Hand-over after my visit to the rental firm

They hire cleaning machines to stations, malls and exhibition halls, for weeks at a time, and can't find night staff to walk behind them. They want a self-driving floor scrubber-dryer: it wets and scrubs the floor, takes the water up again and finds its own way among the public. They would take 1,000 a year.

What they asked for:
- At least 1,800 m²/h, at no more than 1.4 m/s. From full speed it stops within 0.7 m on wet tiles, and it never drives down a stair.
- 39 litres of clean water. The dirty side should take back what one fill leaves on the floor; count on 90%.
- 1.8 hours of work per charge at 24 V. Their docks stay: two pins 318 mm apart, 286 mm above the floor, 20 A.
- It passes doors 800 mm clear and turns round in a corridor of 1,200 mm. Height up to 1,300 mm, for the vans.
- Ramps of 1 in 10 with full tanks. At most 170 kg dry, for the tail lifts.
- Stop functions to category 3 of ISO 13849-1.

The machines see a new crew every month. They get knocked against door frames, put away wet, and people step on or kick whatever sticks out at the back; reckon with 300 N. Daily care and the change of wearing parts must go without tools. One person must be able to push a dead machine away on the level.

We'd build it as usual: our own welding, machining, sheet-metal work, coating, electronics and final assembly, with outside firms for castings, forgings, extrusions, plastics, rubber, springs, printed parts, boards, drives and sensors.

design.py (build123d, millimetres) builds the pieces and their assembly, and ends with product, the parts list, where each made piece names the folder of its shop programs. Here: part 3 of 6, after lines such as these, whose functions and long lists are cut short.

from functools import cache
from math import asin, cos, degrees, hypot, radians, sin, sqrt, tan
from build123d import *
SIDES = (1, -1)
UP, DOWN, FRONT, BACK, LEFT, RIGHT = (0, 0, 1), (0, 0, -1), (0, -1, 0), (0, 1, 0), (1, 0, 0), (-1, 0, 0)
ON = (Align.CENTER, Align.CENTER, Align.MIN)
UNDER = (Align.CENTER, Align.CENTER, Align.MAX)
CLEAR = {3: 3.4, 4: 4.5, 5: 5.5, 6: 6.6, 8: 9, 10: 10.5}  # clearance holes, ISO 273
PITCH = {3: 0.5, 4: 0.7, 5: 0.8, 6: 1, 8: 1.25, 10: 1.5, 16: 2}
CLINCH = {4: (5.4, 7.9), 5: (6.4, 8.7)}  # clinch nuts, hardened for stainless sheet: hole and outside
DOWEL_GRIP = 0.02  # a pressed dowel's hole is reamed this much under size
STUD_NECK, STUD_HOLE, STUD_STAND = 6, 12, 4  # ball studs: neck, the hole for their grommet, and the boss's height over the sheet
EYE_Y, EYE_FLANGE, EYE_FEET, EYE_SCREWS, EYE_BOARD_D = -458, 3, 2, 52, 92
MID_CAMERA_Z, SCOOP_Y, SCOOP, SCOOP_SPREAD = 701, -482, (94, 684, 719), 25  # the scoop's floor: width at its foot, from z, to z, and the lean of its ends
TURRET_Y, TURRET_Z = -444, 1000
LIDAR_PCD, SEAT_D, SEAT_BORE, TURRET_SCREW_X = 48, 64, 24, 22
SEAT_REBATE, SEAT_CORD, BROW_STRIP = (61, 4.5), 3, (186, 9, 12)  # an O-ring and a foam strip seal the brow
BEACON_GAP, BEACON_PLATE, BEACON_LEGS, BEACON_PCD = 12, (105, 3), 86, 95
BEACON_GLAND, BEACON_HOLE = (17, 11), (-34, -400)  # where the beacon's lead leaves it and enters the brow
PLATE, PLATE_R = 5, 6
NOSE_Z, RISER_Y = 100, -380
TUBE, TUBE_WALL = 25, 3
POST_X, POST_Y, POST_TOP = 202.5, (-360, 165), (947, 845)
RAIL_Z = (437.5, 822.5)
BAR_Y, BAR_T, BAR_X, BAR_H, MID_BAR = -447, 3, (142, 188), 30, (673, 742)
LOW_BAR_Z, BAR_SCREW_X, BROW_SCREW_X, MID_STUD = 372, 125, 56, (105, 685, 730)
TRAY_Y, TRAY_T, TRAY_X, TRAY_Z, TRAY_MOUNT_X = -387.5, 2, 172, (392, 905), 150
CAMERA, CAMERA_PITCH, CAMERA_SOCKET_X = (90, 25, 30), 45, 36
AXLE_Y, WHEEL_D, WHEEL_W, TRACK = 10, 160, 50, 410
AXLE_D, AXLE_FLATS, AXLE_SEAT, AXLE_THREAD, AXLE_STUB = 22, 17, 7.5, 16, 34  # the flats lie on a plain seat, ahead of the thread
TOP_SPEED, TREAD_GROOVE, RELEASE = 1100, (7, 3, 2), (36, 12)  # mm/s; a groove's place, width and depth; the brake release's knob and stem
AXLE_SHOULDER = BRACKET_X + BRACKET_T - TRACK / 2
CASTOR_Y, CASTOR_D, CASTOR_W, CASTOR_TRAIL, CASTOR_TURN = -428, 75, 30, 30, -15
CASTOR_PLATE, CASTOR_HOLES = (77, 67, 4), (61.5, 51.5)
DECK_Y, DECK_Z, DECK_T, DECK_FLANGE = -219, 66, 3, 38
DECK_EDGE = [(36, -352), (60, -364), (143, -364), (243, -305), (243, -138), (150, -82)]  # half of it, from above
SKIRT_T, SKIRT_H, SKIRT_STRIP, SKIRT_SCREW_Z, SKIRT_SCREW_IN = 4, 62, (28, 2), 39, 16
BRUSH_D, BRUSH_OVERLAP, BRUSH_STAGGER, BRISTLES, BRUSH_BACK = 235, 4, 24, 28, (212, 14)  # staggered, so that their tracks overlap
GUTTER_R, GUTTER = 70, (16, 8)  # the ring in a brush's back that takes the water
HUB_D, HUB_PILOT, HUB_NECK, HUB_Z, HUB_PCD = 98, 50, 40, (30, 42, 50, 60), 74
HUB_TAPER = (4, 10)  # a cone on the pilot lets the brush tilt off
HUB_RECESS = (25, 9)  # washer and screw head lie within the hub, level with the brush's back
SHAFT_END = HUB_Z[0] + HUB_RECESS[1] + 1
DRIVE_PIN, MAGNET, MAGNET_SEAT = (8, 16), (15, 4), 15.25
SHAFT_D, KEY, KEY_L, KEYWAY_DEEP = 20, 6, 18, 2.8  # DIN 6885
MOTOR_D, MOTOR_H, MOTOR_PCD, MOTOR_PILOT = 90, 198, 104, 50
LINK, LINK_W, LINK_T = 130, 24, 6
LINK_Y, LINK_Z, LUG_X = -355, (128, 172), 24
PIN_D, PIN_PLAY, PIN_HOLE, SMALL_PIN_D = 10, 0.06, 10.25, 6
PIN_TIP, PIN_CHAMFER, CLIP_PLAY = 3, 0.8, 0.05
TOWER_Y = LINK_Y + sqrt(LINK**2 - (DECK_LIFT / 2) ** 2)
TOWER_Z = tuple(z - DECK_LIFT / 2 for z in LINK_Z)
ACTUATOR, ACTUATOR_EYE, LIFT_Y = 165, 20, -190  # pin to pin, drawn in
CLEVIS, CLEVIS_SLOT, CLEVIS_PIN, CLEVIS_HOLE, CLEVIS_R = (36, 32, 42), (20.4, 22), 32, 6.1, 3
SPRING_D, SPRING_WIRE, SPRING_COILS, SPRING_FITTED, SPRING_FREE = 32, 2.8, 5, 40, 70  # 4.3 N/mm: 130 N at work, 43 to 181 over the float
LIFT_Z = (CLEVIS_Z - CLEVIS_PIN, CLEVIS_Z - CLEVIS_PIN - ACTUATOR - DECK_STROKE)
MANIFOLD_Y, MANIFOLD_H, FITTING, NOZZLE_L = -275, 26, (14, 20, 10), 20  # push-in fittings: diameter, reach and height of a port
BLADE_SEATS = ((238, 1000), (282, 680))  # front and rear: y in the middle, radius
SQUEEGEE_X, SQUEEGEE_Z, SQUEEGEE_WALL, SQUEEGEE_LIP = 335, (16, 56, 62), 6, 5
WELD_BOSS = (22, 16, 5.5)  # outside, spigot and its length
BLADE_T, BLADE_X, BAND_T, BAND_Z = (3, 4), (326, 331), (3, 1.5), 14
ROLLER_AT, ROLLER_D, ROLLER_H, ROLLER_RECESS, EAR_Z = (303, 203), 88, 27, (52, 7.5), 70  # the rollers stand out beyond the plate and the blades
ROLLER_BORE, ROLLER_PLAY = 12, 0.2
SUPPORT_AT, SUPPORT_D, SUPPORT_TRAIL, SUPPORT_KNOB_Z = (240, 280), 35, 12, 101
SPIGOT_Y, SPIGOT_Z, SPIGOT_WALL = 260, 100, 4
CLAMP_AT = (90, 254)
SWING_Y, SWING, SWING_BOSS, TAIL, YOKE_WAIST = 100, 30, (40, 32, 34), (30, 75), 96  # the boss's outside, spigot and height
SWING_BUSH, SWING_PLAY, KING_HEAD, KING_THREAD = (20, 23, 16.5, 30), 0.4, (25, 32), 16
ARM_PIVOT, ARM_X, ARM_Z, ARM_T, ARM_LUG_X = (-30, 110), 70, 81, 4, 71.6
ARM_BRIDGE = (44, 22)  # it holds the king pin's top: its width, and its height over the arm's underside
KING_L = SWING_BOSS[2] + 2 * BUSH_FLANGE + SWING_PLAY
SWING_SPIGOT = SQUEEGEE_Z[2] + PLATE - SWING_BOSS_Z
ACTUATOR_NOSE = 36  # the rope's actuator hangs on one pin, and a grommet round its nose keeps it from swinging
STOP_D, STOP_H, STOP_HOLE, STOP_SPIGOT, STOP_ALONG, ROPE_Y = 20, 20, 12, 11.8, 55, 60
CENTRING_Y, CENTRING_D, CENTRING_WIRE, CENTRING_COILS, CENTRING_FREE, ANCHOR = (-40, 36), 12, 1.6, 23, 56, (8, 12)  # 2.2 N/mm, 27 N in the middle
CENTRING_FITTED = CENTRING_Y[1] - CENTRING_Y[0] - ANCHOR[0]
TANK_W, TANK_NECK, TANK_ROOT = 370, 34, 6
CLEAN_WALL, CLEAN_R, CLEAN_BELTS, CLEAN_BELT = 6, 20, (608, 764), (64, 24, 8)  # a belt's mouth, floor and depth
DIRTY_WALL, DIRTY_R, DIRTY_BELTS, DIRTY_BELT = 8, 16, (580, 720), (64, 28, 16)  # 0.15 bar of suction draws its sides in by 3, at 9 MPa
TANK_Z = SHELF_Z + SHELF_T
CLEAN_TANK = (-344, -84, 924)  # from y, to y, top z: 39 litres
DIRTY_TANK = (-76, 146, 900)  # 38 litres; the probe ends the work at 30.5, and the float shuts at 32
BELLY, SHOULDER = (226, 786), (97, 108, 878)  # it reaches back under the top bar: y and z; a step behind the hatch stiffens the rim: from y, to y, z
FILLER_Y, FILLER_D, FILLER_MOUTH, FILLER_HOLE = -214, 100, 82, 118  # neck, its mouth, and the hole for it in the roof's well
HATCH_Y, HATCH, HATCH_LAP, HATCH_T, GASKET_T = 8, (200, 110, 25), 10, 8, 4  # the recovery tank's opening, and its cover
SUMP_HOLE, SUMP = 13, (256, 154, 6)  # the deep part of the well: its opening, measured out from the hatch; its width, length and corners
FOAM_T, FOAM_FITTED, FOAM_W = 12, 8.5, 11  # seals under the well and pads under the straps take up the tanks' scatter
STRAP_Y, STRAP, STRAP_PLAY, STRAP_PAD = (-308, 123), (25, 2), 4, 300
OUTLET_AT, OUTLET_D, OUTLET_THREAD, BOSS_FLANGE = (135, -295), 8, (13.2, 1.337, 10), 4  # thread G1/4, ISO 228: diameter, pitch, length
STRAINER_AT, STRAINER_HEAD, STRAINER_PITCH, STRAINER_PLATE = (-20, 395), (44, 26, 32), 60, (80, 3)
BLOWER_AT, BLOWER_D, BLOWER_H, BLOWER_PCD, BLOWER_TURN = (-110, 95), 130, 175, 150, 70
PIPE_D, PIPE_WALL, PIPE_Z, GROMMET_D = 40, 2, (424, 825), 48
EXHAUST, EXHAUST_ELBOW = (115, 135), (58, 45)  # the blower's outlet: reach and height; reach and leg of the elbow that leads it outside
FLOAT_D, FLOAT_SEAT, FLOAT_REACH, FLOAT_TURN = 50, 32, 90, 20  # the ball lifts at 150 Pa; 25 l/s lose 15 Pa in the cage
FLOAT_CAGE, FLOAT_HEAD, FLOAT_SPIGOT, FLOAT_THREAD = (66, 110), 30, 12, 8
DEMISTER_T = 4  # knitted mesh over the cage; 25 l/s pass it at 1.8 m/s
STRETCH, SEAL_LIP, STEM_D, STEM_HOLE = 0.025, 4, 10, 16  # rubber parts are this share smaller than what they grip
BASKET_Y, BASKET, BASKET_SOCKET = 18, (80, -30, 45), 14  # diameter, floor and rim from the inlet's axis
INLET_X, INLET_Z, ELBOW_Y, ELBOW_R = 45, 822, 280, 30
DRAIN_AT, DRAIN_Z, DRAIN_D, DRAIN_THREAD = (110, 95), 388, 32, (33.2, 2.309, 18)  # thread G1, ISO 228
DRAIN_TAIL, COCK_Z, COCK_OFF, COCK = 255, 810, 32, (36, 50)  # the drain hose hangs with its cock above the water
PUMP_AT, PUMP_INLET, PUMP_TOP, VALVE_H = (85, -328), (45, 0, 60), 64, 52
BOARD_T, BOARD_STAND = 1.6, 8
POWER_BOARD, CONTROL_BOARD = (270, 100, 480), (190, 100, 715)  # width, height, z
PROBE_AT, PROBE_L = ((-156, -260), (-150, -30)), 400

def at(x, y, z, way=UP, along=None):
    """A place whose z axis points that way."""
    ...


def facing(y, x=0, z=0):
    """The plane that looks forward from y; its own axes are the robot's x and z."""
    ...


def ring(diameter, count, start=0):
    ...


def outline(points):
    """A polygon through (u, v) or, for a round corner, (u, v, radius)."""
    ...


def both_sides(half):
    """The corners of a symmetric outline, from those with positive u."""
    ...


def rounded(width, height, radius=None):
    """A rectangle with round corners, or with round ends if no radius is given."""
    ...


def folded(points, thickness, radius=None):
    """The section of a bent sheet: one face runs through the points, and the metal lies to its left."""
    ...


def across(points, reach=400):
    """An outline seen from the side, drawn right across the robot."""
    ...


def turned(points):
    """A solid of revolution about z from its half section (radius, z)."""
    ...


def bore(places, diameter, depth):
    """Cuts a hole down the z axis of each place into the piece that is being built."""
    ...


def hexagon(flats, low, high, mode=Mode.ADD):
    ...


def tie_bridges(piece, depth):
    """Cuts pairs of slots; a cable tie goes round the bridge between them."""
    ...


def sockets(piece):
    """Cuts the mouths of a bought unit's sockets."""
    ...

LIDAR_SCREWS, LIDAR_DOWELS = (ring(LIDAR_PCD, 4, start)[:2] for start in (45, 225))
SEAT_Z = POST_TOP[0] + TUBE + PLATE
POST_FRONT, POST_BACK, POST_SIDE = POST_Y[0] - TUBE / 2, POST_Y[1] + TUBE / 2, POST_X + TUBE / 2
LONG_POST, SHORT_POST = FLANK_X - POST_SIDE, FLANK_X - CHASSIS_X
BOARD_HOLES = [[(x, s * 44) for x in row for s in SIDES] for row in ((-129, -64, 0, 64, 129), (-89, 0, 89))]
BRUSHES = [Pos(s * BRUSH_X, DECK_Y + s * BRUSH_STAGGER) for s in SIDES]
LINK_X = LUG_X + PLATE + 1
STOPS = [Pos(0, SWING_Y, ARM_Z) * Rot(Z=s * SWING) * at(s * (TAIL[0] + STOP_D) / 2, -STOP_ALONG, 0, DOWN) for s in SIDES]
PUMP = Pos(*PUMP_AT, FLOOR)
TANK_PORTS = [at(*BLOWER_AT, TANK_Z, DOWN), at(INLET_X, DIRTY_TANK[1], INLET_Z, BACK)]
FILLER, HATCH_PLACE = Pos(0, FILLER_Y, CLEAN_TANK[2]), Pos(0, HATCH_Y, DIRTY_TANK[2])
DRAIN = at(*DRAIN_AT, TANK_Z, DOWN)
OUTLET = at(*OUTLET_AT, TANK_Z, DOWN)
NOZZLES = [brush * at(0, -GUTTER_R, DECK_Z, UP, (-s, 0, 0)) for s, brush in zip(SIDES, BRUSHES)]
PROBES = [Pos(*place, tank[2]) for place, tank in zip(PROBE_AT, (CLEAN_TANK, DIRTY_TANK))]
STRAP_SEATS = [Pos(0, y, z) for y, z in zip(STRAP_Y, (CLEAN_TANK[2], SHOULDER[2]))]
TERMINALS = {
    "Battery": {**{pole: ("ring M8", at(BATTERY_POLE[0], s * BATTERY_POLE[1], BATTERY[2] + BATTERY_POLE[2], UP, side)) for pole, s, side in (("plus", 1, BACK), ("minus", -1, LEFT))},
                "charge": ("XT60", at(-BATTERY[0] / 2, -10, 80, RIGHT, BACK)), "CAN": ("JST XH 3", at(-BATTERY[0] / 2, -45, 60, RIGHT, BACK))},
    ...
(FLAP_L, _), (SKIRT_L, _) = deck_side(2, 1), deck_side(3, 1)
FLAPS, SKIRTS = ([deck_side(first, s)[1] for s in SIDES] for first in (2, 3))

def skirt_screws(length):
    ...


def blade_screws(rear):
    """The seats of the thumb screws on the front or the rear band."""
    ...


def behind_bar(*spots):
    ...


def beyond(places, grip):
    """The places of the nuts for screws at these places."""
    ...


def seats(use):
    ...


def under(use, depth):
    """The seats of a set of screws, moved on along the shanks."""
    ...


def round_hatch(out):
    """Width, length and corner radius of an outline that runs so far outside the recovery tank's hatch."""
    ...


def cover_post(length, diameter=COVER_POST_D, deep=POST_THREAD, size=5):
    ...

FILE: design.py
def make_long_post():
    return cover_post(LONG_POST)


def make_short_post():
    return cover_post(SHORT_POST)


def make_lidar_plate():
    with BuildPart() as plate:
        extrude(outline(both_sides([(SEAT_D / 2, -SEAT_D / 2, SEAT_D / 2 - 4), (SEAT_D / 2, POST_Y[0] + TUBE / 2 - TURRET_Y, 4)])), -PLATE)
        bore([Pos(0, -TURRET_Y, -SEAT_Z) * seat for seat in seats("turret")], CLEAR[5], PLATE)
        bore([Pos()], SEAT_BORE + 8, PLATE)
        bore(LIDAR_SCREWS, CLEAR[4], PLATE)
        bore(LIDAR_DOWELS, 4.2, PLATE)
    return plate.part


def make_lidar_seat():
    height, (rebate, deep) = TURRET_Z - SEAT_Z, SEAT_REBATE
    with BuildPart() as seat:
        add(turned([(SEAT_BORE / 2, -height), (SEAT_D / 2, -height), (SEAT_D / 2, -deep), (rebate / 2, -deep), (rebate / 2, -0.5), (rebate / 2 - 0.5, 0), (SEAT_BORE / 2, 0)]))
        bore(LIDAR_SCREWS, CLEAR[4], height)
        bore(LIDAR_DOWELS, 4 - DOWEL_GRIP, height)
    return seat.part


def make_beacon_plate():
    diameter, thickness = BEACON_PLATE
    with BuildPart() as plate:
        Cylinder(diameter / 2, thickness, align=UNDER)
        bore([Pos(*BEACON_GLAND)], 34, thickness)
        bore(ring(BEACON_PCD, 3, -90), 3, thickness)
        with Locations(*ring(BEACON_LEGS, 4, 45)):
            CounterSinkHole(CLEAR[3] / 2, 3.4, counter_sink_angle=90)
    return plate.part


def bar_blank(low, high):
    """Adds a hat-shaped bar that reaches forward from both front posts."""
    line = both_sides([(POST_SIDE, POST_FRONT - BAR_T), (BAR_X[1], POST_FRONT - BAR_T), (BAR_X[0], BAR_Y)])[::-1]
    extrude(Plane.XY.offset(low) * folded(line, BAR_T, BAR_T + 1), high - low)
    bore([at(s * POST_X, POST_FRONT - BAR_T, 0, FRONT) for s in SIDES], CLEAR[5], BAR_T)


def camera_holes():
    bore(behind_bar((CAMERA_PITCH / 2, 0)), CLEAR[3], BAR_T)
    extrude(facing(BAR_Y, CAMERA_SOCKET_X) * rounded(16, 11, 2), -BAR_T, mode=Mode.SUBTRACT)


def make_low_bar():
    with BuildPart() as bar:
        bar_blank(-BAR_H / 2, BAR_H / 2)
        bore(behind_bar((BAR_SCREW_X, 0)), STUD_HOLE, BAR_T)
        tie_bridges("Low bar", BAR_T)
    return bar.part


def make_sensor_bar():
    with BuildPart() as bar:
        bar_blank(-BAR_H / 2, BAR_H / 2)
        camera_holes()
        bore(behind_bar((BAR_SCREW_X, 0), (BROW_SCREW_X, 0)), CLEAR[5], BAR_T)
    return bar.part


def make_middle_bar():
    with BuildPart() as bar:
        bar_blank(*(z - MID_CAMERA_Z for z in MID_BAR))
        camera_holes()
        bore(behind_bar(*((MID_STUD[0], z - MID_CAMERA_Z) for z in MID_STUD[1:])), STUD_HOLE, BAR_T)
    return bar.part


def make_tray():
    front = TRAY_Y - TRAY_T
    with BuildPart() as tray:
        extrude(Plane.XY.offset(TRAY_Z[0]) * folded(both_sides([(TRAY_X, front + 14), (TRAY_X, front)])[::-1], TRAY_T), TRAY_Z[1] - TRAY_Z[0])
        bore(seats("tray"), CLEAR[4], TRAY_T)
        bore(under("standoffs", -TRAY_T), 4.2, TRAY_T)
        bore(seats("unit nuts"), CLINCH[4][0], TRAY_T)
        tie_bridges("Tray", TRAY_T)
    return tray.part


# ---------------------------------------------------------------- brush deck
def make_deck():
    bend = 2 * DECK_T
    with BuildPart() as deck:
        extrude(Plane.XY.offset(DECK_Z) * outline(both_sides(DECK_EDGE)), -DECK_T)
        edges = [(side, length) for sides, length in ((SKIRTS, SKIRT_L), (FLAPS, FLAP_L)) for side in sides]
        for side, length in edges:  # the plate ends where the bends begin
            with Locations(side * Pos(0, DECK_Z)):
                Box(length + 40, 20, 2 * bend, mode=Mode.SUBTRACT)
        for side, length in edges:
            flange = folded([(DECK_Z, -bend - 1), (DECK_Z, 0), (DECK_Z - DECK_FLANGE, 0)], DECK_T)
            extrude(side * (Plane.YZ * flange), length / 2 - 6, both=True)
        bore([brush * Pos(0, 0, DECK_Z) for brush in BRUSHES], MOTOR_PILOT + 0.3, DECK_T)
        bore(seats("motors"), CLEAR[6], DECK_T)
        bore(NOZZLES, CLEAR[8], DECK_T)
        bore(seats("manifold"), 4, 10)
        bore(seats("skirts"), CLINCH[5][0], 10)
    return deck.part


def make_deck_lug():
    """Flat; its x and y are the robot's y and z."""
    top = TOWER_Z[1] + 14
    with BuildPart() as lug:
        extrude(outline([(TOWER_Y - 30, DECK_Z), (LIFT_Y + 40, DECK_Z), (TOWER_Y + 10, top, 10), (TOWER_Y - 14, top, 12)]), PLATE)
        bore([Pos(TOWER_Y, z, PLATE) for z in TOWER_Z], PIN_HOLE, PLATE)
        bore([Pos(LIFT_Y, LIFT_Z[1], PLATE)], PIN_HOLE, PLATE)
    return lug.part


def make_link():
    with BuildPart() as link:
        extrude(Pos(LINK / 2, 0) * rounded(LINK + LINK_W, LINK_W), LINK_T)
        bore([Pos(x, 0, LINK_T) for x in (0, LINK)], PIN_D + 2, LINK_T)
    return link.part


E_CLIPS = {PIN_D: (8, 16, 1), SMALL_PIN_D: (5, 11, 0.7)}  # DIN 6799: groove, outside, thickness
GRIPS = {"link": 2 * (LINK_X + LINK_T) + 0.8, "arm": 2 * (ARM_LUG_X + LINK_T) + 0.8, "rod": 2 * (LUG_X + PLATE) + 0.8, "clevis": CLEVIS[0] + 0.4}


def grooved_pin(diameter, grip):
    """A ground pin about its middle, with a groove for an E-clip at each end."""
    groove, _, clip = E_CLIPS[diameter]
    wide = clip + CLIP_PLAY
    with BuildPart() as pin:
        Cylinder((diameter - PIN_PLAY) / 2, grip + 2 * (wide + PIN_TIP))
        chamfer(pin.edges().filter_by(GeomType.CIRCLE), PIN_CHAMFER)
        with Locations((0, 0, grip / 2), (0, 0, -grip / 2 - wide)):
            add(sleeve(2 * diameter, groove, wide), mode=Mode.SUBTRACT)
    return pin.part


def make_link_pin():
    return grooved_pin(PIN_D, GRIPS["link"])


def make_arm_pin():
    return grooved_pin(PIN_D, GRIPS["arm"])


def make_rod_pin():
    return grooved_pin(PIN_D, GRIPS["rod"])


def make_clevis_pin():
    return grooved_pin(SMALL_PIN_D, GRIPS["clevis"])


def make_clevis():
    with BuildPart() as clevis:
        extrude(rounded(*CLEVIS[:2], CLEVIS_R), -CLEVIS[2])
        with Locations((0, 0, -CLEVIS[2])):
            Box(CLEVIS_SLOT[0], CLEVIS[1], CLEVIS_SLOT[1], align=ON, mode=Mode.SUBTRACT)
        bore([at(CLEVIS[0] / 2, 0, -CLEVIS_PIN, LEFT)], CLEVIS_HOLE, CLEVIS[0])
        bore([Pos()], 10, CLEVIS[2])
    return clevis.part


def sleeve(outside, inside, length):
    with BuildPart() as tube:
        Cylinder(outside / 2, length, align=ON)
        Cylinder(inside / 2, length, align=ON, mode=Mode.SUBTRACT)
    return tube.part


def make_deck_spring():
    return sleeve(SPRING_D, SPRING_D - 2 * SPRING_WIRE, SPRING_FITTED)  # the room that its coils take


HUB_PINS, HUB_MAGNETS = ([spot * at(0, 0, HUB_Z[1], DOWN) for spot in ring(HUB_PCD, 3, start)] for start in (0, 60))

def make_brush_hub():
    low, face, back, top = HUB_Z
    with BuildPart() as hub:
        add(turned([(SHAFT_D / 2, low), (HUB_PILOT / 2 - HUB_TAPER[0], low), (HUB_PILOT / 2, low + HUB_TAPER[1]), (HUB_PILOT / 2, face), (HUB_D / 2, face),
                    (HUB_D / 2, back), (HUB_NECK / 2, back), (HUB_NECK / 2, top - 1), (HUB_NECK / 2 - 1, top), (SHAFT_D / 2, top)]))
        with Locations((SHAFT_D / 2, 0, low)):
            Box(2 * KEYWAY_DEEP, KEY, top - low, align=ON, mode=Mode.SUBTRACT)
        bore([at(0, 0, low, DOWN)], *HUB_RECESS)
        bore(HUB_PINS, DRIVE_PIN[0], back - face)
        bore(HUB_MAGNETS, MAGNET_SEAT, MAGNET[1])
    return hub.part


def skirt_sheet(length, low, high, start, thickness, hole):
    """A blade or its clamp strip, drawn on the flange's face."""
    with BuildPart() as sheet:
        extrude(Pos(0, (low + high) / 2, start) * rounded(length - 2, high - low, 3), thickness)
        bore(skirt_screws(length), hole, 10)
    return sheet.part


def clamp_strip(length):
    height, thickness = SKIRT_STRIP
    return skirt_sheet(length, SKIRT_SCREW_Z - height / 2, SKIRT_SCREW_Z + height / 2, SKIRT_T, thickness, CLEAR[5])


def make_side_skirt():
    return skirt_sheet(SKIRT_L, 0, SKIRT_H, 0, SKIRT_T, 6)


def make_front_flap():
    return skirt_sheet(FLAP_L, 0, SKIRT_H, 0, SKIRT_T, 6)


def make_skirt_strip():
    return clamp_strip(SKIRT_L)


def make_flap_strip():
    return clamp_strip(FLAP_L)


# ---------------------------------------------------------------- squeegee
def make_squeegee_arm():
    y, z = ARM_PIVOT
    front, back = y - 18, SWING_Y + ARM_BRIDGE[0] / 2 + 4
    with BuildPart() as arm:
        extrude(facing(back) * folded(both_sides([(ARM_X, z + 16), (ARM_X, ARM_Z)])[::-1], ARM_T, ARM_T + 1), back - front)
        add(across([(front, ARM_Z), (back, ARM_Z), (back, ARM_Z + ARM_BRIDGE[1] + 2 * ARM_T, 6), (y + 20, z + 16, 20), (front, z + 16, 16)]), mode=Mode.INTERSECT)
        bore([at(ARM_X, y, z, LEFT)], PIN_HOLE, 2 * ARM_X)
        bore([Pos(0, SWING_Y, ARM_Z + ARM_T)], KING_HEAD[0] + 0.3, ARM_T)
        bore(STOPS, STOP_HOLE, ARM_T)
        bore(seats("rope eye"), CLEAR[8], ARM_T)
        bore([Pos(0, CENTRING_Y[0], ARM_Z + ARM_T)], 4, ARM_T)
    return arm.part


def make_arm_bridge():
    with BuildPart() as bridge:
        extrude(rounded(2 * (ARM_X - ARM_T), ARM_BRIDGE[0], 2), ARM_T)
        bore([Pos(0, 0, ARM_T)], KING_HEAD[0] + 0.3, ARM_T)
    return bridge.part


def make_king_pin():
    """Its head is welded into the arm and the bridge; the shoulder is z = 0."""
    (head, height), radius, end = KING_HEAD, (SWING_BUSH[0] - PIN_PLAY) / 2, at(0, 0, -KING_L, DOWN)
    with BuildPart() as pin:
        add(turned([(0, -KING_L), (radius - PIN_CHAMFER, -KING_L), (radius, PIN_CHAMFER - KING_L), (radius, 0), (head / 2, 0), (head / 2, height), (0, height)]))
        bore([end], 10, KING_THREAD)
        bore([end], 10 - PITCH[10], KING_THREAD + 3 * PITCH[10])
    return pin.part


def make_swing_stop():
    with BuildPart() as stop:
        add(turned([(0, -ARM_T), (STOP_SPIGOT / 2 - 1, -ARM_T), (STOP_SPIGOT / 2, 1 - ARM_T), (STOP_SPIGOT / 2, 0), (STOP_D / 2, 0), (STOP_D / 2, STOP_H), (0, STOP_H)]))
    return stop.part


def make_yoke():
    (x, y), (width, length) = CLAMP_AT, TAIL
    edge = [(width / 2, SWING_Y - length, 8), (width / 2, SWING_Y - 36, 10), (YOKE_WAIST / 2, SWING_Y - 14, 20), (YOKE_WAIST / 2, SWING_Y + 34, 40), (x + 18, y - 30, 20), (x + 18, y + 14, 6),
            (x - 18, y + 14, 6), (x - 18, y - 20, 10), (20, y - 70, 20)]
    with BuildPart() as yoke:
        extrude(outline(both_sides(edge)), PLATE)
        for s in SIDES:  # open slots: the squeegee slides off rearward
            extrude(Pos(s * x, y + 10) * Rot(Z=90) * rounded(20 + CLEAR[8], CLEAR[8]), PLATE, mode=Mode.SUBTRACT)
        bore([Pos(0, SWING_Y, PLATE)], SWING_BOSS[1] + 0.3, PLATE)
        bore([Pos(0, CENTRING_Y[1], PLATE)], 4, PLATE)
    return yoke.part


def make_swing_boss():
    (outside, spigot, height), inner = SWING_BOSS, SWING_BUSH[1] / 2
    with BuildPart() as boss:
        add(turned([(inner, 0), (spigot / 2 - 0.5, 0), (spigot / 2, 0.5), (spigot / 2, SWING_SPIGOT), (outside / 2, SWING_SPIGOT), (outside / 2, height), (inner, height)]))
    return boss.part


def make_centring_spring():
    return sleeve(CENTRING_D, CENTRING_D - 2 * CENTRING_WIRE, CENTRING_FITTED)  # the room that its coils and hooks take


CLAMPS = [Pos(s * CLAMP_AT[0], CLAMP_AT[1], SQUEEGEE_Z[2]) for s in SIDES]
WELD_BOSSES = [Pos(s * x, y, SQUEEGEE_Z[2]) for x, y in (ROLLER_AT, SUPPORT_AT) for s in SIDES] + beyond(CLAMPS, SQUEEGEE_WALL)


def make_squeegee_plate():
    (front_y, front_r), (rear_y, rear_r) = BLADE_SEATS
    ear = WELD_BOSS[0] + 8
    with BuildPart() as plate:
        with BuildSketch(Plane.XY.offset(SQUEEGEE_Z[1])):
            with Locations((0, rear_y - rear_r)):
                Circle(rear_r + SQUEEGEE_LIP)
            Rectangle(2 * SQUEEGEE_X, rear_r, align=(Align.CENTER, Align.MIN), mode=Mode.INTERSECT)
            with Locations((0, front_y - front_r)):
                Circle(front_r - SQUEEGEE_LIP, mode=Mode.SUBTRACT)
            fillet(vertices(), SQUEEGEE_LIP + 3)
            for s in SIDES:
                with Locations(Pos(s * SUPPORT_AT[0], SUPPORT_AT[1]) * Rot(Z=90 - s * 22) * Pos(-20, 0)):
                    SlotCenterToCenter(40, ear)
                with Locations((s * ROLLER_AT[0], ROLLER_AT[1])):
                    Circle(ear / 2)
        extrude(amount=SQUEEGEE_WALL)
        bore(WELD_BOSSES, WELD_BOSS[1] + 0.3, SQUEEGEE_WALL)
        bore([Pos(0, SPIGOT_Y, SQUEEGEE_Z[2])], PIPE_D + 0.3, SQUEEGEE_WALL)
    return plate.part


def make_weld_boss():
    outside, spigot, length = WELD_BOSS
    height = EAR_Z - SQUEEGEE_Z[2]
    with BuildPart() as boss:
        add(turned([(4, -length), (spigot / 2 - 0.5, -length), (spigot / 2, 0.5 - length), (spigot / 2, 0), (outside / 2, 0), (outside / 2, height), (4, height)]))
    return boss.part


def make_hose_spigot():
    return sleeve(PIPE_D, PIPE_D - 2 * SPIGOT_WALL, SPIGOT_Z - SQUEEGEE_Z[1])


def blade_strip(rear, start, thickness, low, ends, gap=0.5, hole=6):
    """Adds a strip that lies round a blade seat, start off it, with straight ends; it ends gap below the squeegee's plate."""
    apex, seat = BLADE_SEATS[rear]
    inner = seat + start if rear else seat - start - thickness
    half = degrees(asin(BLADE_X[rear] / seat))
    with BuildSketch() as plan:
        with BuildLine():
            arcs = [CenterArc((0, apex - seat), radius, 90 - half, 2 * half) for radius in (inner, inner + thickness)]
            for end, way in ((0, -ends), (1, ends)):
                Polyline(arcs[0] @ end, *(arc @ end + (arc % end) * way for arc in arcs), arcs[1] @ end)
        make_face()
    extrude(Plane.XY.offset(low) * plan.face(), SQUEEGEE_Z[1] - gap - low, dir=UP)
    bore([seat * Pos(0, 0, 1) for seat in blade_screws(rear)], hole, 14)


def make_front_wall():
    with BuildPart() as wall:
        blade_strip(False, -SQUEEGEE_WALL, SQUEEGEE_WALL, SQUEEGEE_Z[0], 4, gap=0, hole=5)
    return wall.part


def make_rear_wall():
    with BuildPart() as wall:
        blade_strip(True, -SQUEEGEE_WALL, SQUEEGEE_WALL, SQUEEGEE_Z[0], 4, gap=0, hole=5)
    return wall.part


def make_front_blade():
    apex, seat = BLADE_SEATS[0]
    with BuildPart() as blade:
        blade_strip(False, 0, BLADE_T[0], 0, 4)
        with Locations(*(Pos(0, apex - seat) * Rot(Z=turn) * Pos(0, seat) for turn in range(-12, 13, 4))):  # notches let the water in
            Box(6, 20, 9, align=ON, mode=Mode.SUBTRACT)
    return blade.part


def make_rear_blade():
    with BuildPart() as blade:
        blade_strip(True, 0, BLADE_T[1], 0, 12)
    return blade.part


def make_front_band():
    with BuildPart() as band:
        blade_strip(False, BLADE_T[0], BAND_T[0], BAND_Z, 4)
    return band.part


def make_rear_band():
    with BuildPart() as band:
        blade_strip(True, BLADE_T[1], BAND_T[1], BAND_Z + 10, 4)
    return band.part


def make_guide_roller():
    radius, inner, (recess, deep) = ROLLER_D / 2, (ROLLER_BORE + ROLLER_PLAY) / 2, ROLLER_RECESS
    with BuildPart() as roller:
        add(turned([(inner, 0), (radius, 0), (radius, ROLLER_H - 2), (radius - 2, ROLLER_H), (recess / 2, ROLLER_H), (recess / 2, ROLLER_H - deep), (inner, ROLLER_H - deep)]))
    return roller.part


# ---------------------------------------------------------------- tanks
@cache
def clean_body(wall=0):
    """The tank's outside, still shut, or with wall the room within."""
    (front, back, top), (mouth, floor, deep) = CLEAN_TANK, CLEAN_BELT
    neck, root, middle = FILLER_D / 2 - wall, top - wall, Pos(0, (front + back) / 2)
    with BuildPart() as body:
        with Locations(middle * Pos(0, 0, TANK_Z + wall)):
            Box(TANK_W - 2 * wall, back - front - 2 * wall, top - TANK_Z - 2 * wall, align=ON)
        fillet(body.edges(), CLEAN_R - wall)
        for z in CLEAN_BELTS:  # two belts stiffen the walls
            steps = [(z + s * (width / 2 + wall / 4), inset + wall) for s, width, inset in ((-1, mouth, -2), (-1, floor, deep), (1, floor, deep), (1, mouth, -2))]
            waist = Solid.make_loft([(middle * Pos(0, 0, h) * rounded(TANK_W - 2 * i, back - front - 2 * i, CLEAN_R - i)).outer_wire() for h, i in steps], True)
            add(Solid.extrude(middle * Pos(0, 0, steps[0][0]) * rounded(2 * TANK_W, 2 * TANK_W), (0, 0, steps[3][0] - steps[0][0])) - waist, mode=Mode.SUBTRACT)
        add(turned([(0, root - 1), (neck + 8 + wall, root - 1), (neck + 8 + wall, root), (neck, root, TANK_ROOT + wall), (neck, root + TANK_NECK, 7 - wall), (0, root + TANK_NECK)]).moved(Pos(0, FILLER_Y)))
    return body.part


@cache
def recovery_body(wall=0):
    """Its outlines from the side and from the front, each with the two belts, and a radius where they meet."""
    (front, back, top), (belly, belly_top), (crest, foot, shoulder), (mouth, floor, deep), edge = DIRTY_TANK, BELLY, SHOULDER, DIRTY_BELT, DIRTY_R + 2

    def belts(face, inward):
        return [(face + inward * inset, z + s * width / 2, TANK_ROOT if inset else edge) for z in DIRTY_BELTS for s, width, inset in ((-1, mouth, 0), (-1, floor, deep), (1, floor, deep), (1, mouth, 0))]

    side = [(front, TANK_Z, 20), (belly, TANK_Z, 20), *belts(belly, -1), (belly, belly_top, 20), (back, belly_top, TANK_ROOT), (back, shoulder, edge), (foot, shoulder, TANK_ROOT),
            (crest, top, edge), (front, top, edge), *belts(front, 1)[::-1]]
    end = both_sides([(TANK_W / 2, 0), *belts(TANK_W / 2, -1), (TANK_W / 2, 2 * top)])
    side, end = (Face(outline(points).outer_wire().offset_2d(-wall)) if wall else outline(points) for points in (side, end))
    with BuildPart() as body:
        extrude(Plane.YZ * side, TANK_W, both=True)
        extrude(Plane.XZ * end, TANK_W, both=True, mode=Mode.INTERSECT)
        rims = body.edges() - body.edges().filter_by(Axis.X) - body.edges().filter_by(Axis.Y).filter_by_position(Axis.Z, DIRTY_BELTS[0] - mouth, DIRTY_BELTS[1] + mouth)
        fillet(rims, DIRTY_R - wall)
    return body.part


def make_clean_tank():
    with BuildPart() as tank:
        add(clean_body())
        add(clean_body(CLEAN_WALL), mode=Mode.SUBTRACT)
        bore([FILLER * Pos(0, 0, TANK_NECK)], FILLER_MOUTH, CLEAN_WALL + 1)
        bore([OUTLET], OUTLET_D, CLEAN_WALL + 1)
        bore(PROBES[:1], STEM_HOLE, CLEAN_WALL + 1)
    return tank.part


def make_recovery_tank():
    with BuildPart() as tank:
        add(recovery_body())
        add(recovery_body(DIRTY_WALL), mode=Mode.SUBTRACT)
        extrude(HATCH_PLACE * rounded(*HATCH), -DIRTY_WALL - 1, mode=Mode.SUBTRACT)
        bore(TANK_PORTS, GROMMET_D, DIRTY_WALL + 1)
        bore([DRAIN], DRAIN_D - 2 * PIPE_WALL, DIRTY_WALL + 1)
        bore(PROBES[1:], STEM_HOLE, DIRTY_WALL + 1)
    return tank.part


def make_hatch_cover():
    """It lies on its gasket in the roof's sump, and the suction draws it tight."""
    with BuildPart() as cover:
        extrude(rounded(*round_hatch(HATCH_LAP)), HATCH_T)
        bore([Pos(0, 0, HATCH_T)], CLEAR[8], HATCH_T)
    return cover.part


def hatch_frame(inner, outer, thickness):
    with BuildPart() as frame:
        extrude(rounded(*round_hatch(outer)), thickness)
        extrude(rounded(*round_hatch(inner)), thickness, mode=Mode.SUBTRACT)
    return frame.part


def make_hatch_gasket():
    return hatch_frame(0, HATCH_LAP, GASKET_T)


def make_sump_seal():
    return hatch_frame(SUMP_HOLE, SUMP_HOLE + FOAM_W, FOAM_T)


def make_filler_seal():
    return sleeve(FILLER_HOLE + 2 * FOAM_W, FILLER_HOLE, FOAM_T)


def make_strap_pad():
    with BuildPart() as pad:
        extrude(rounded(STRAP_PAD, STRAP[0], 3), FOAM_T)
    return pad.part


def tank_strap(seat):
    width, thickness = STRAP
    side, rise = TANK_W / 2 + STRAP_PLAY, seat.position.Z + FOAM_FITTED - RAIL_Z[1] - TUBE / 2
    with BuildPart() as strap:
        extrude(Plane.XZ * folded(both_sides([(POST_SIDE, 0), (side, 0), (side, rise)])[::-1], thickness), width / 2, both=True)
        bore([Pos(s * POST_X, 0, thickness) for s in SIDES], CLEAR[5], thickness)
    return strap.part


def make_clean_strap():
    return tank_strap(STRAP_SEATS[0])


def make_recovery_strap():
    return tank_strap(STRAP_SEATS[1])


def make_standpipe():
    return sleeve(PIPE_D, PIPE_D - 2 * PIPE_WALL, PIPE_Z[1] - PIPE_Z[0])


# ---------------------------------------------------------------- bare boards
def bare_board(size, holes):
    with BuildPart() as board:
        extrude(rounded(*size[:2], 3), BOARD_T)
        bore([Pos(x, y, BOARD_T) for x, y in holes], 3.2, BOARD_T)
    return board.part


def make_power_board():
    return bare_board(POWER_BOARD, BOARD_HOLES[0])


def make_control_board():
    return bare_board(CONTROL_BOARD, BOARD_HOLES[1])


def make_eye_board():
    with BuildPart() as board:
        Cylinder(EYE_BOARD_D / 2, BOARD_T, align=ON)
        bore([Pos(0, s * EYE_SCREWS / 2, BOARD_T) for s in SIDES], CLEAR[4], BOARD_T)
    return board.part


# ---------------------------------------------------------------- bought: wheels and drives
def make_hub_stator():
    """Shaft and stator of a hub motor; z points outward from the middle of the tyre."""
    shoulder, seat, tip, stud = AXLE_SHOULDER, AXLE_SHOULDER - AXLE_SEAT, AXLE_SHOULDER - AXLE_STUB, AXLE_THREAD / 2
    with BuildPart() as stator:
        add(turned([(5, tip), (stud - 1, tip), (stud, tip + 1), (stud, seat), (AXLE_D / 2, seat), (AXLE_D / 2, shoulder), (15, shoulder), (15, -14), (56, -14),
                    (56, 14), (10, 14), (10, 19), (0, 19), (0, tip + 1), (5, tip + 1)]))
        with Locations(*((0, s * (AXLE_FLATS / 2 + 2), shoulder) for s in SIDES)):
            Box(AXLE_D, 4, AXLE_SEAT, align=UNDER, mode=Mode.SUBTRACT)
    return stator.part


def make_hub_wheel():
    radius, half, (groove, wide, deep) = WHEEL_D / 2, WHEEL_W / 2, TREAD_GROOVE
    with BuildPart() as wheel:
        add(turned([(15.05, -half), (radius, -half, 9), (radius, half, 9), (66, half), (66, half - 3), (62, half - 3), (62, half), (46, half), (43, half - 3), (28, half - 3), (25, half + 1),
                    (0, half + 1), (0, 19.2), (10.05, 19.2), (10.05, 14.2), (56.5, 14.2), (56.5, -14.2), (15.05, -14.2)]))
        with Locations((0, 0, half)), PolarLocations(54, 6):  # the screws of its cover
            Cylinder(3.5, 1.5, align=ON)
        with Locations(*((0, 0, s * groove - wide / 2) for s in SIDES)):
            add(sleeve(WHEEL_D + 2, WHEEL_D - 2 * deep, wide), mode=Mode.SUBTRACT)
        bore([Pos(0, 0, half + 1)], RELEASE[1] + 0.1, 5)
    return wheel.part


def make_brake_release():
    """A quarter turn of this knob in the hub's middle lifts the brake, so that the machine is pushed without power."""
    knob, stem = RELEASE
    with BuildPart() as release:
        add(turned([(0, -4.9), (stem / 2, -4.9), (stem / 2, 0.1), (knob / 2, 0.1), (knob / 2, 2), (0, 2)]))
        extrude(Plane.XY.offset(2) * rounded(knob - 2, 6), 7)
    return release.part


def make_castor_plate():
    length, width, thickness = CASTOR_PLATE
    with BuildPart() as plate:
        extrude(rounded(length, width, 6), -thickness)
        with GridLocations(*CASTOR_HOLES, 2, 2):
            Hole(4.1)
        add(turned([(0, -thickness), (18, -thickness), (23, -9.9), (6, -9.9), (6, -19.1), (9, -19.1), (6, -22), (0, -22)]))  # upper race and king pin
    return plate.part


def castor_fork(top, axle, trail, gap, race, bolt, sheet):
    """Adds a pressed fork under z = top with its axle bolt; the wheel trails at -x."""
    legs = folded(both_sides([(gap / 2 + sheet, axle - 2 * bolt), (gap / 2 + sheet, top)]), sheet)
    side = outline([(race / 2, top), (-race / 2, top), (-trail - 1.5 * bolt, axle - 1.3 * bolt, bolt), (-trail + bolt, axle - 1.3 * bolt, bolt), (race / 2, top - 3 * sheet)])
    add(Solid.extrude(Plane.YZ.offset(-100) * legs, (200, 0, 0)) & Solid.extrude(facing(50) * side, (0, -100, 0)))
    with Locations(at(-trail, 0, axle, FRONT)):
        Cylinder(bolt / 2, gap + 2 * sheet)
    for way in (FRONT, BACK):
        corners = [(p.position.X, p.position.Y) for p in ring(1.85 * bolt, 6)]
        extrude(at(-trail, 0, axle, way) * Pos(0, 0, gap / 2 + sheet) * outline(corners), 0.65 * bolt)


def make_castor_fork():
    with BuildPart() as fork:
        castor_fork(-15.5, CASTOR_D / 2 - NOSE_Z, CASTOR_TRAIL, CASTOR_W + 6, 50, 8, 3.5)
        add(turned([(0, -15.5), (25, -15.5), (23, -10), (0, -10)]))
        bore([Pos()], 12.2, 19)
    return fork.part


def castor_wheel(diameter, width, hub, bolt):
    half = [(bolt / 2 + 0.1, hub / 2), (bolt + 1, hub / 2), (bolt + 1, width / 3), (0.36 * diameter, width / 3), (0.38 * diameter, width / 2), (diameter / 2, width / 2, width / 6)]
    with BuildPart() as wheel:
        add(turned(half + [(r, -z, *rest) for r, z, *rest in reversed(half)]))
    return wheel.part


def make_support_stem():
    with BuildPart() as stem:
        add(turned([(0, 38), (4.5, 38), (4.5, 39.9), (3, 39.9), (3, 44.1), (11, 44.1), (11, 47), (4, 47), (4, SUPPORT_KNOB_Z + 14), (0, SUPPORT_KNOB_Z + 14)]))
        hexagon(13, 47, 51)
    return stem.part


def make_support_fork():
    with BuildPart() as fork:
        castor_fork(41.5, SUPPORT_D / 2, SUPPORT_TRAIL, 18, 24, 4, 1.5)
        add(turned([(0, 41.5), (12, 41.5), (11, 44), (0, 44)]))
        bore([Pos(0, 0, 44)], 6.2, 4)
    return fork.part


def make_brush_motor():
    """It stands on the deck at z = 0: pilot, flange, planetary gearbox, motor and end cap."""
    radius = MOTOR_D / 2
    with BuildPart() as motor:
        add(turned([(12.55, -DECK_T), (MOTOR_PILOT / 2 - 0.5, -DECK_T), (MOTOR_PILOT / 2, 0.5 - DECK_T), (MOTOR_PILOT / 2, 0), (60, 0), (60, 10), (41, 10), (41, 68), (radius, 68), (radius, MOTOR_H - 24),
                    (radius - 1, MOTOR_H - 24), (radius - 1, MOTOR_H, 6), (0, MOTOR_H), (0, 40.1), (16, 40.1), (16, 29.9), (12.55, 29.9)]))
        bore([spot * Pos(0, 0, 10) for spot in ring(MOTOR_PCD, 4, 45)], 6, 10)
    return motor.part


def make_brush_shaft():
    low, top = SHAFT_END - DECK_Z, HUB_Z[3] - DECK_Z
    radius = SHAFT_D / 2 - 0.015
    with BuildPart() as shaft:
        add(turned([(4, low), (radius - 1, low), (radius, low + 1), (radius, top), (12.5, top), (12.5, 30), (15.9, 30), (15.9, 40), (0, 40), (0, low + 19), (4, low + 19)]))
        with Locations((SHAFT_D / 2, 0, low + 1)):
            Box(5, KEY - 0.03, KEY_L, align=ON)
    return shaft.part


def make_brush():
    radius, back, top, (wide, deep) = BRUSH_D / 2, BRUSH_BACK[0] / 2, BRISTLES + BRUSH_BACK[1], GUTTER
    with BuildPart() as brush:
        rows = [spot * outline([(0, -3), (radius, -8), (radius, 8), (0, 3)]) for spot in ring(115, 36)]  # rows of tufts, which splay outward
        extrude(rows, BRISTLES)
        Cone(radius, back - 2, BRISTLES, align=ON, mode=Mode.INTERSECT)
        add(turned([(HUB_PILOT / 2 + 0.2, BRISTLES), (back, BRISTLES), (back, top, 3), (HUB_PILOT / 2 + 0.2, top)]))
        add(sleeve(2 * GUTTER_R + wide, 2 * GUTTER_R - wide, deep).moved(Pos(0, 0, top - deep)), mode=Mode.SUBTRACT)
        bore([spot * Pos(0, 0, top) for spot in ring(2 * GUTTER_R + wide - 5.5, 12, 5)], 5, BRUSH_BACK[1])  # the water leaves between the tufts
        bore([pin * Rot(X=180) for pin in HUB_PINS], DRIVE_PIN[0] + 2.5, 10)
    return brush.part


def actuator_body(length):
    """The rear pin is the origin, along y; the rod points to +z and the motor lies at -x."""
    nose = length - 17
    with BuildPart() as body:
        extrude(Pos(-19, 0, 14) * rounded(82, 44), 30)
        add(turned([(0, 44), (16.5, 44), (16.5, nose - 14), (ACTUATOR_NOSE / 2, nose - 14), (ACTUATOR_NOSE / 2, nose), (0, nose)]))
        add(turned([(0, 44), (17, 44), (17, 102, 3), (0, 102)]).moved(Pos(-38, 0)))
        extrude(Plane.XZ * outline(both_sides([(ACTUATOR_EYE / 2, -10, 9.9), (ACTUATOR_EYE / 2, 14)])), ACTUATOR_EYE / 2, both=True)
        bore([at(0, ACTUATOR_EYE / 2, 0, BACK)], SMALL_PIN_D + 0.2, ACTUATOR_EYE)
        bore([Pos(0, 0, nose)], ACTUATOR_EYE + 0.1, nose - 42)
    return body.part


def actuator_rod(length):
    """Its pin is the origin."""
    radius = ACTUATOR_EYE / 2 - 0.03
    with BuildPart() as rod:
        add(turned([(0, 44 - length), (radius, 44 - length), (radius, 10), (radius - 2, 12), (0, 12)]))
        bore([at(0, radius, 0, BACK)], PIN_D + 0.2, ACTUATOR_EYE)
    return rod.part


def flanged_bush(shaft, outside, length, flange):
    with BuildPart() as bush:
        add(turned([(shaft / 2, 1), (flange / 2, 1), (flange / 2, 0), (outside / 2, 0), (outside / 2, 1.8 - length), (outside / 2 - 0.4, 1 - length), (shaft / 2, 1 - length)]))
    return bush.part


def shoulder_screw(length):
    """ISO 7379, shoulder 12, thread M10; the shoulder's end is the origin."""
    with BuildPart() as screw:
        add(turned([(0, -16), (4.2, -16), (5, -15), (5, 0), (5.98, 0), (5.98, length), (9, length), (9, length + 8), (8, length + 9), (0, length + 9)]))
        hexagon(6, length + 4, length + 9, Mode.SUBTRACT)
    return screw.part


def e_clip(pin):
    groove, outside, thickness = E_CLIPS[pin]
    with BuildPart() as clip:
        add(sleeve(outside, groove, thickness))
        extrude(outline([(0, -0.41 * groove), (outside, -0.5 * groove), (outside, 0.5 * groove), (0, 0.41 * groove)]), thickness, mode=Mode.SUBTRACT)
    return clip.part


def rod(diameter, length, edge=0.4):
    """A dowel pin, stud or disc that stands on z = 0."""
    with BuildPart() as piece:
        Cylinder(diameter / 2, length, align=ON)
        chamfer(piece.edges().filter_by(GeomType.CIRCLE), edge)
    return piece.part


def star_knob(stud):
    """DIN 6336, 40 across, M8: with a stud of that length, or tapped."""
    with BuildPart() as knob:
        add(turned([(0, 0), (8, 0), (9, 13), (20, 15), (20, 26, 4), (0, 26)]))
        bore([spot * Pos(0, 0, 26) for spot in ring(46, 7)], 13, 13)
        if stud:
            Cylinder(4, stud, align=UNDER)
        else:
            Cylinder(4, 14, align=ON, mode=Mode.SUBTRACT)
    return knob.part


def rubber_mount(size, thread, stud, tapped):
    """A rubber cylinder, as high as wide, with a stud below and a tapped hole above."""
    with BuildPart() as mount:
        Cylinder(size / 2, size, align=ON)
        Cylinder(thread / 2, stud, align=UNDER)
        bore([Pos(0, 0, size)], thread, tapped)
    return mount.part


def make_spring_anchor():
    diameter, height = ANCHOR
    with BuildPart() as anchor:
        add(turned([(0, -5), (2, -5), (2, 0), (diameter / 2, 0), (diameter / 2, height, 1), (0, height)]))
        bore([at(diameter / 2, 0, 7, LEFT)], 2.5, diameter)
    return anchor.part


def make_eye_bolt():
    with BuildPart() as bolt:
        add(turned([(0, -13), (4, -13), (4, 0), (10, 0), (10, 4), (7, 6), (0, 6)]))
        with Locations(at(0, 0, 18.1, FRONT)):
            Torus(14, 3.9)
    return bolt.part


# ---------------------------------------------------------------- bought: water and air
def make_blower():
    """Bypass blower in its muffler; the inlet looks up and the exhaust rearward."""
    radius = BLOWER_D / 2
    with BuildPart() as blower:
        add(turned([(0, 0), (48, 0), (48, 100), (radius, 105), (radius, BLOWER_H, 8), (PIPE_D / 2, BLOWER_H), (PIPE_D / 2, BLOWER_H + 20), (0, BLOWER_H + 20)]))
        extrude([spot * Pos(-15, 0) * rounded(50, 20) for spot in ring(BLOWER_PCD, 3, BLOWER_TURN)], 3)
        bore([spot * Pos(0, 0, 3) for spot in ring(BLOWER_PCD, 3, BLOWER_TURN)], CLEAR[6], 3)
        with Locations(at(0, 0, EXHAUST[1], BACK)):
            Cylinder(PIPE_D / 2, EXHAUST[0], align=ON)
            Cylinder(PIPE_D / 2 - PIPE_WALL, EXHAUST[0], align=ON, mode=Mode.SUBTRACT)
        bore([Pos(0, 0, BLOWER_H + 20)], PIPE_D - 2 * PIPE_WALL, 70)
    return blower.part


def tank_seal(pipe, hole):
    """A rubber bush for a pipe in a tank's wall, at its free size."""
    inner, outer = pipe / 2 * (1 - STRETCH), hole / 2 + 0.6
    with BuildPart() as seal:
        add(turned([(inner, SEAL_LIP), (outer + SEAL_LIP, SEAL_LIP), (outer + SEAL_LIP, 0), (outer, 0), (outer, -8), (outer - 2, -12), (inner, -12)]))
    return seal.part


def make_float_head():
    """A flat duct on the standpipe; the ball rises with the water against the mouth under its far end, and shuts the suction."""
    bore_d, cage = PIPE_D - 2 * PIPE_WALL, FLOAT_CAGE[0]
    middle, mouth = Pos(0, -FLOAT_REACH / 2) * Rot(Z=90), Pos(0, -FLOAT_REACH)
    with BuildPart() as head:
        extrude(middle * rounded(FLOAT_REACH + PIPE_D, PIPE_D), FLOAT_HEAD)
        Cylinder(bore_d / 2 - 0.04, FLOAT_SPIGOT, align=UNDER)
        with Locations(mouth):
            add(turned([(0, 0), (cage / 2 - 3, 0), (cage / 2 - 3, -FLOAT_THREAD), (cage / 2, -FLOAT_THREAD), (cage / 2, 0), (cage / 2 + PIPE_WALL, 0), (cage / 2 + PIPE_WALL, 3), (0, 3)]))
        extrude(middle * Pos(0, 0, PIPE_WALL) * rounded(FLOAT_REACH + bore_d, bore_d), FLOAT_HEAD - 2 * PIPE_WALL, mode=Mode.SUBTRACT)
        bore([end * Pos(0, 0, PIPE_WALL) for end in (Pos(), mouth)], FLOAT_SEAT, FLOAT_SPIGOT + PIPE_WALL)
    return head.part


def make_float_cage():
    """It screws off by hand, through the hatch."""
    inner, deep = FLOAT_CAGE[0] / 2, FLOAT_CAGE[1]
    with BuildPart() as cage:
        add(turned([(inner + PIPE_WALL, -deep - PIPE_WALL, 3), (inner + PIPE_WALL, 0), (inner, 0), (inner, -deep), (0, -deep), (0, -deep - PIPE_WALL)]))
        with Locations((0, 0, -deep)), PolarLocations(inner, 8):
            Box(10, 18, deep - 1.5 * FLOAT_THREAD, align=ON, mode=Mode.SUBTRACT)
        with Locations((0, 0, -deep)), PolarLocations((inner + 1 + FLOAT_D / 2) / 2, 8, 22.5):  # ribs guide the ball, and the air passes between them
            Box(inner + 0.4 - FLOAT_D / 2, PIPE_WALL, deep - 1.5 * FLOAT_THREAD, align=ON)
    return cage.part


def make_demister():
    """A sock of knitted mesh, stretched over the cage, keeps spray, foam and lint out of the blower; it comes off with the cage to be rinsed."""
    inner, deep = FLOAT_CAGE[0] / 2 + PIPE_WALL - 0.1, FLOAT_CAGE[1] + PIPE_WALL
    with BuildPart() as demister:
        add(turned([(inner, 0), (inner + DEMISTER_T, 0), (inner + DEMISTER_T, -deep - DEMISTER_T, DEMISTER_T), (0, -deep - DEMISTER_T), (0, -deep), (inner, -deep)]))
        with Locations((0, 0, PIPE_WALL - deep)), PolarLocations(inner, 24):
            Box(3 * DEMISTER_T, 2.5, deep - 2 * FLOAT_THREAD, align=ON, mode=Mode.SUBTRACT)
    return demister.part


def elbow(start, reach, leg, diameter=PIPE_D):
    """A pipe that runs along z from start, and at reach turns along y."""
    with BuildPart() as pipe:
        with BuildLine() as path:
            FilletPolyline((0, 0, start), (0, 0, reach), (0, leg, reach), radius=ELBOW_R)
        with BuildSketch(Plane.XY.offset(start)) as wall:
            Circle(diameter / 2)
            Circle(diameter / 2 - PIPE_WALL, mode=Mode.SUBTRACT)
        sweep(wall.sketch, path.wire())
    return pipe.part


def tank_boss(hole, size):
    """A threaded socket that is spin-welded under a tank's floor, so that the tank runs empty; z points down."""
    diameter, _, length = size
    outer, end = diameter / 2 + 5, BOSS_FLANGE + length
    with BuildPart() as boss:
        add(turned([(hole / 2, 0), (outer + 5, 0), (outer + 5, BOSS_FLANGE), (outer, BOSS_FLANGE), (outer, end), (diameter / 2, end), (diameter / 2, BOSS_FLANGE), (hole / 2, BOSS_FLANGE)]))
    return boss.part


def make_drain_elbow():
    """z points down from the end of its boss, and y forward."""
    diameter, _, length = DRAIN_THREAD
    with BuildPart() as drain:
        Cylinder(diameter / 2, length - 2, align=UNDER)
        hexagon(41, 0, 10)
        bore([Pos(0, 0, 10)], DRAIN_D - 2 * PIPE_WALL, length + 10)
        add(elbow(10, TANK_Z - BOSS_FLANGE - length - DRAIN_Z, DRAIN_AT[1] - DRAIN_TAIL, DRAIN_D))
    return drain.part


def make_drain_valve():
    """The cock at the drain hose's end, shut; its tail points down."""
    radius, half, tail = COCK[0] / 2, COCK[1], DRAIN_D / 2
    with BuildPart() as valve:
        add(turned([(12.5, -half), (tail, -half), (tail, -20), (radius + 3, -20), (radius + 3, -8.2), (radius, -8.2), (radius, 8), (radius + 5, 8), (radius + 5, 40, 4), (tail, 40), (tail, half), (12.5, half),
                    (12.5, 34), (0, 34), (0, 14), (12.5, 14)]))
        with Locations(at(0, radius, 24, BACK)):  # its lever
            Cylinder(6, 10, align=ON)
        extrude(at(0, radius + 10, 24, BACK) * rounded(56, 14), 7)
    return valve.part


def make_cock_clip():
    radius = COCK[0] / 2
    with BuildPart() as clip:
        Box(18, 16, COCK_OFF - radius + 2, align=ON)
        with Locations(at(0, 0, COCK_OFF, BACK)):
            Cylinder(radius + 2.5, 16)
            Cylinder(radius, 16, mode=Mode.SUBTRACT)
        with Locations((0, 0, COCK_OFF)):
            Box(2 * radius - 1.4, 16, COCK_OFF, align=ON, mode=Mode.SUBTRACT)
        bore([Pos(0, 0, COCK_OFF)], 11, COCK_OFF - 5)
        bore([Pos(0, 0, COCK_OFF)], CLEAR[5], COCK_OFF)
    return clip.part


def make_basket():
    """It hangs on the inlet pipe by its socket, so it fits one way only; its slots face away from the float."""
    radius, (floor, rim) = BASKET[0] / 2, BASKET[1:]
    mouth = at(0, radius + BASKET_SOCKET, 0, BACK)
    with BuildPart() as basket:
        add(turned([(0, floor), (radius, floor, 3), (radius, rim), (0, rim)]))
        with Locations(mouth):
            Cylinder(PIPE_D / 2 + PIPE_WALL, radius, align=UNDER)
        bore([mouth], PIPE_D - 0.08, BASKET_SOCKET)
        bore([mouth], PIPE_D - 2 * PIPE_WALL, radius)
        bore([Pos(0, 0, rim)], 2 * (radius - PIPE_WALL), rim - floor - PIPE_WALL)
        with Locations((0, 0, floor)), PolarLocations(radius, 13, -94, 156):
            Box(30, 3, rim - floor - 8, align=ON, mode=Mode.SUBTRACT)
    return basket.part


def make_basket_lid():
    """It shuts the basket's top, so that the jet from the hose breaks up within."""
    radius, plug = BASKET[0] / 2, BASKET[0] / 2 - PIPE_WALL + 0.1
    with BuildPart() as lid:
        add(turned([(0, 0), (plug - PIPE_WALL, 0), (plug - PIPE_WALL, -6), (plug - 0.5, -6), (plug, -5), (plug, 0), (radius, 0), (radius, PIPE_WALL), (0, PIPE_WALL)]))
        extrude(rounded(30, 4), 12)  # its grip
    return lid.part

def make_filler_cap():
    """A rubber cap that is stretched over the neck."""
    neck, vent = FILLER_D / 2 * (1 - STRETCH), 3
    with BuildPart() as cap:
        add(turned([(vent / 2, 0), (neck, 0, 3), (neck, -18), (neck + 8, -18), (neck + 8, -15), (neck + 5.2, -15), (neck + 5, 4, 7), (vent / 2, 4)]))
    return cap.part


def make_level_probe():
    with BuildPart() as probe:
        add(turned([(0, -PROBE_L), (STEM_D / 2, -PROBE_L, 3), (STEM_D / 2, 0), (14, 0), (14, 14, 2), (0, 14)]))
        sockets("Level probe")
    return probe.part


def make_strainer():
    """Head, clear bowl and stop cock; y points up, and z toward the side panel, which pulls off by hand."""
    length, height, depth = STRAINER_HEAD
    bowl = at(0, -height / 2, depth / 2 + 1, FRONT)
    with BuildPart() as strainer:
        extrude(rounded(STRAINER_PITCH + 14, 14), 4)
        extrude(rounded(length, height, 1), depth)
        add(turned([(0, 0), (15, 0), (14, 60, 6), (0, 60)]).moved(bowl))
        add(turned([(0, 2 - height), (11, 2 - height), (11, 56), (0, 56)]).moved(bowl), mode=Mode.SUBTRACT)
        extrude(Plane.XY.offset(depth) * rounded(24, 6), 10)  # the cock's grip
        bore([port for _, port in TERMINALS["Strainer"].values()], 6, length / 2)
        bore([Pos(s * STRAINER_PITCH / 2, 0, 4) for s in SIDES], CLEAR[5], 4)
    return strainer.part


def make_pump():
    with BuildPart() as pump:
        extrude(Pos(-43, 0) * rounded(246, 24, 5), 4)
        extrude(rounded(50, 58, 8), PUMP_TOP)
        add(turned([(0, 0), (27, 0), (27, 145, 4), (0, 145)]).moved(at(0, 0, 30, RIGHT)))
        with Locations(at(0, 0, 34, LEFT)):
            Cylinder(9, PUMP_INLET[0] + 10, align=ON)
        with Locations(PUMP_INLET):
            Cylinder(7, PUMP_INLET[2] - 34, align=UNDER)
        bore([Pos(0, 0, PUMP_TOP)], 13.2, 10)  # G1/4
        bore([Pos(0, 0, PUMP_TOP), Pos(*PUMP_INLET) * Pos(0, 0, 4)], 6, 34)
        bore([at(PUMP_INLET[0], 0, 34, LEFT)], 5, PUMP_INLET[0])
        bore([PUMP.inverse() * seat for seat in seats("pump")], CLEAR[5], 4)
    return pump.part


def make_water_valve():
    with BuildPart() as valve:
        add(turned([(0, -9), (6.6, -9), (6.6, 0), (12, 0), (12, 40), (7, 40), (7, VALVE_H), (0, VALVE_H)]))
        extrude(at(-8, 0, 21, RIGHT) * rounded(28, 28, 4), 36)  # the coil
        bore([Pos(0, 0, VALVE_H)], 6, VALVE_H + 9)
    return valve.part


def push_in_elbow(stud, length):
    """Its threaded stud points to -z, and its port along x."""
    diameter, reach, height = FITTING
    port = at(reach, 0, height, LEFT)
    with BuildPart() as fitting:
        add(turned([(0, -length), (stud / 2, -length), (stud / 2, 0), (diameter / 2 + 1, 0), (diameter / 2 + 1, height + diameter / 2 + 2, 1), (0, height + diameter / 2 + 2)]))
        with Locations(port):
            Cylinder(diameter / 2, reach, align=UNDER)
        bore([port], 6, reach + 3)
        bore([Pos(0, 0, height)], 5, height + length)
    return fitting.part
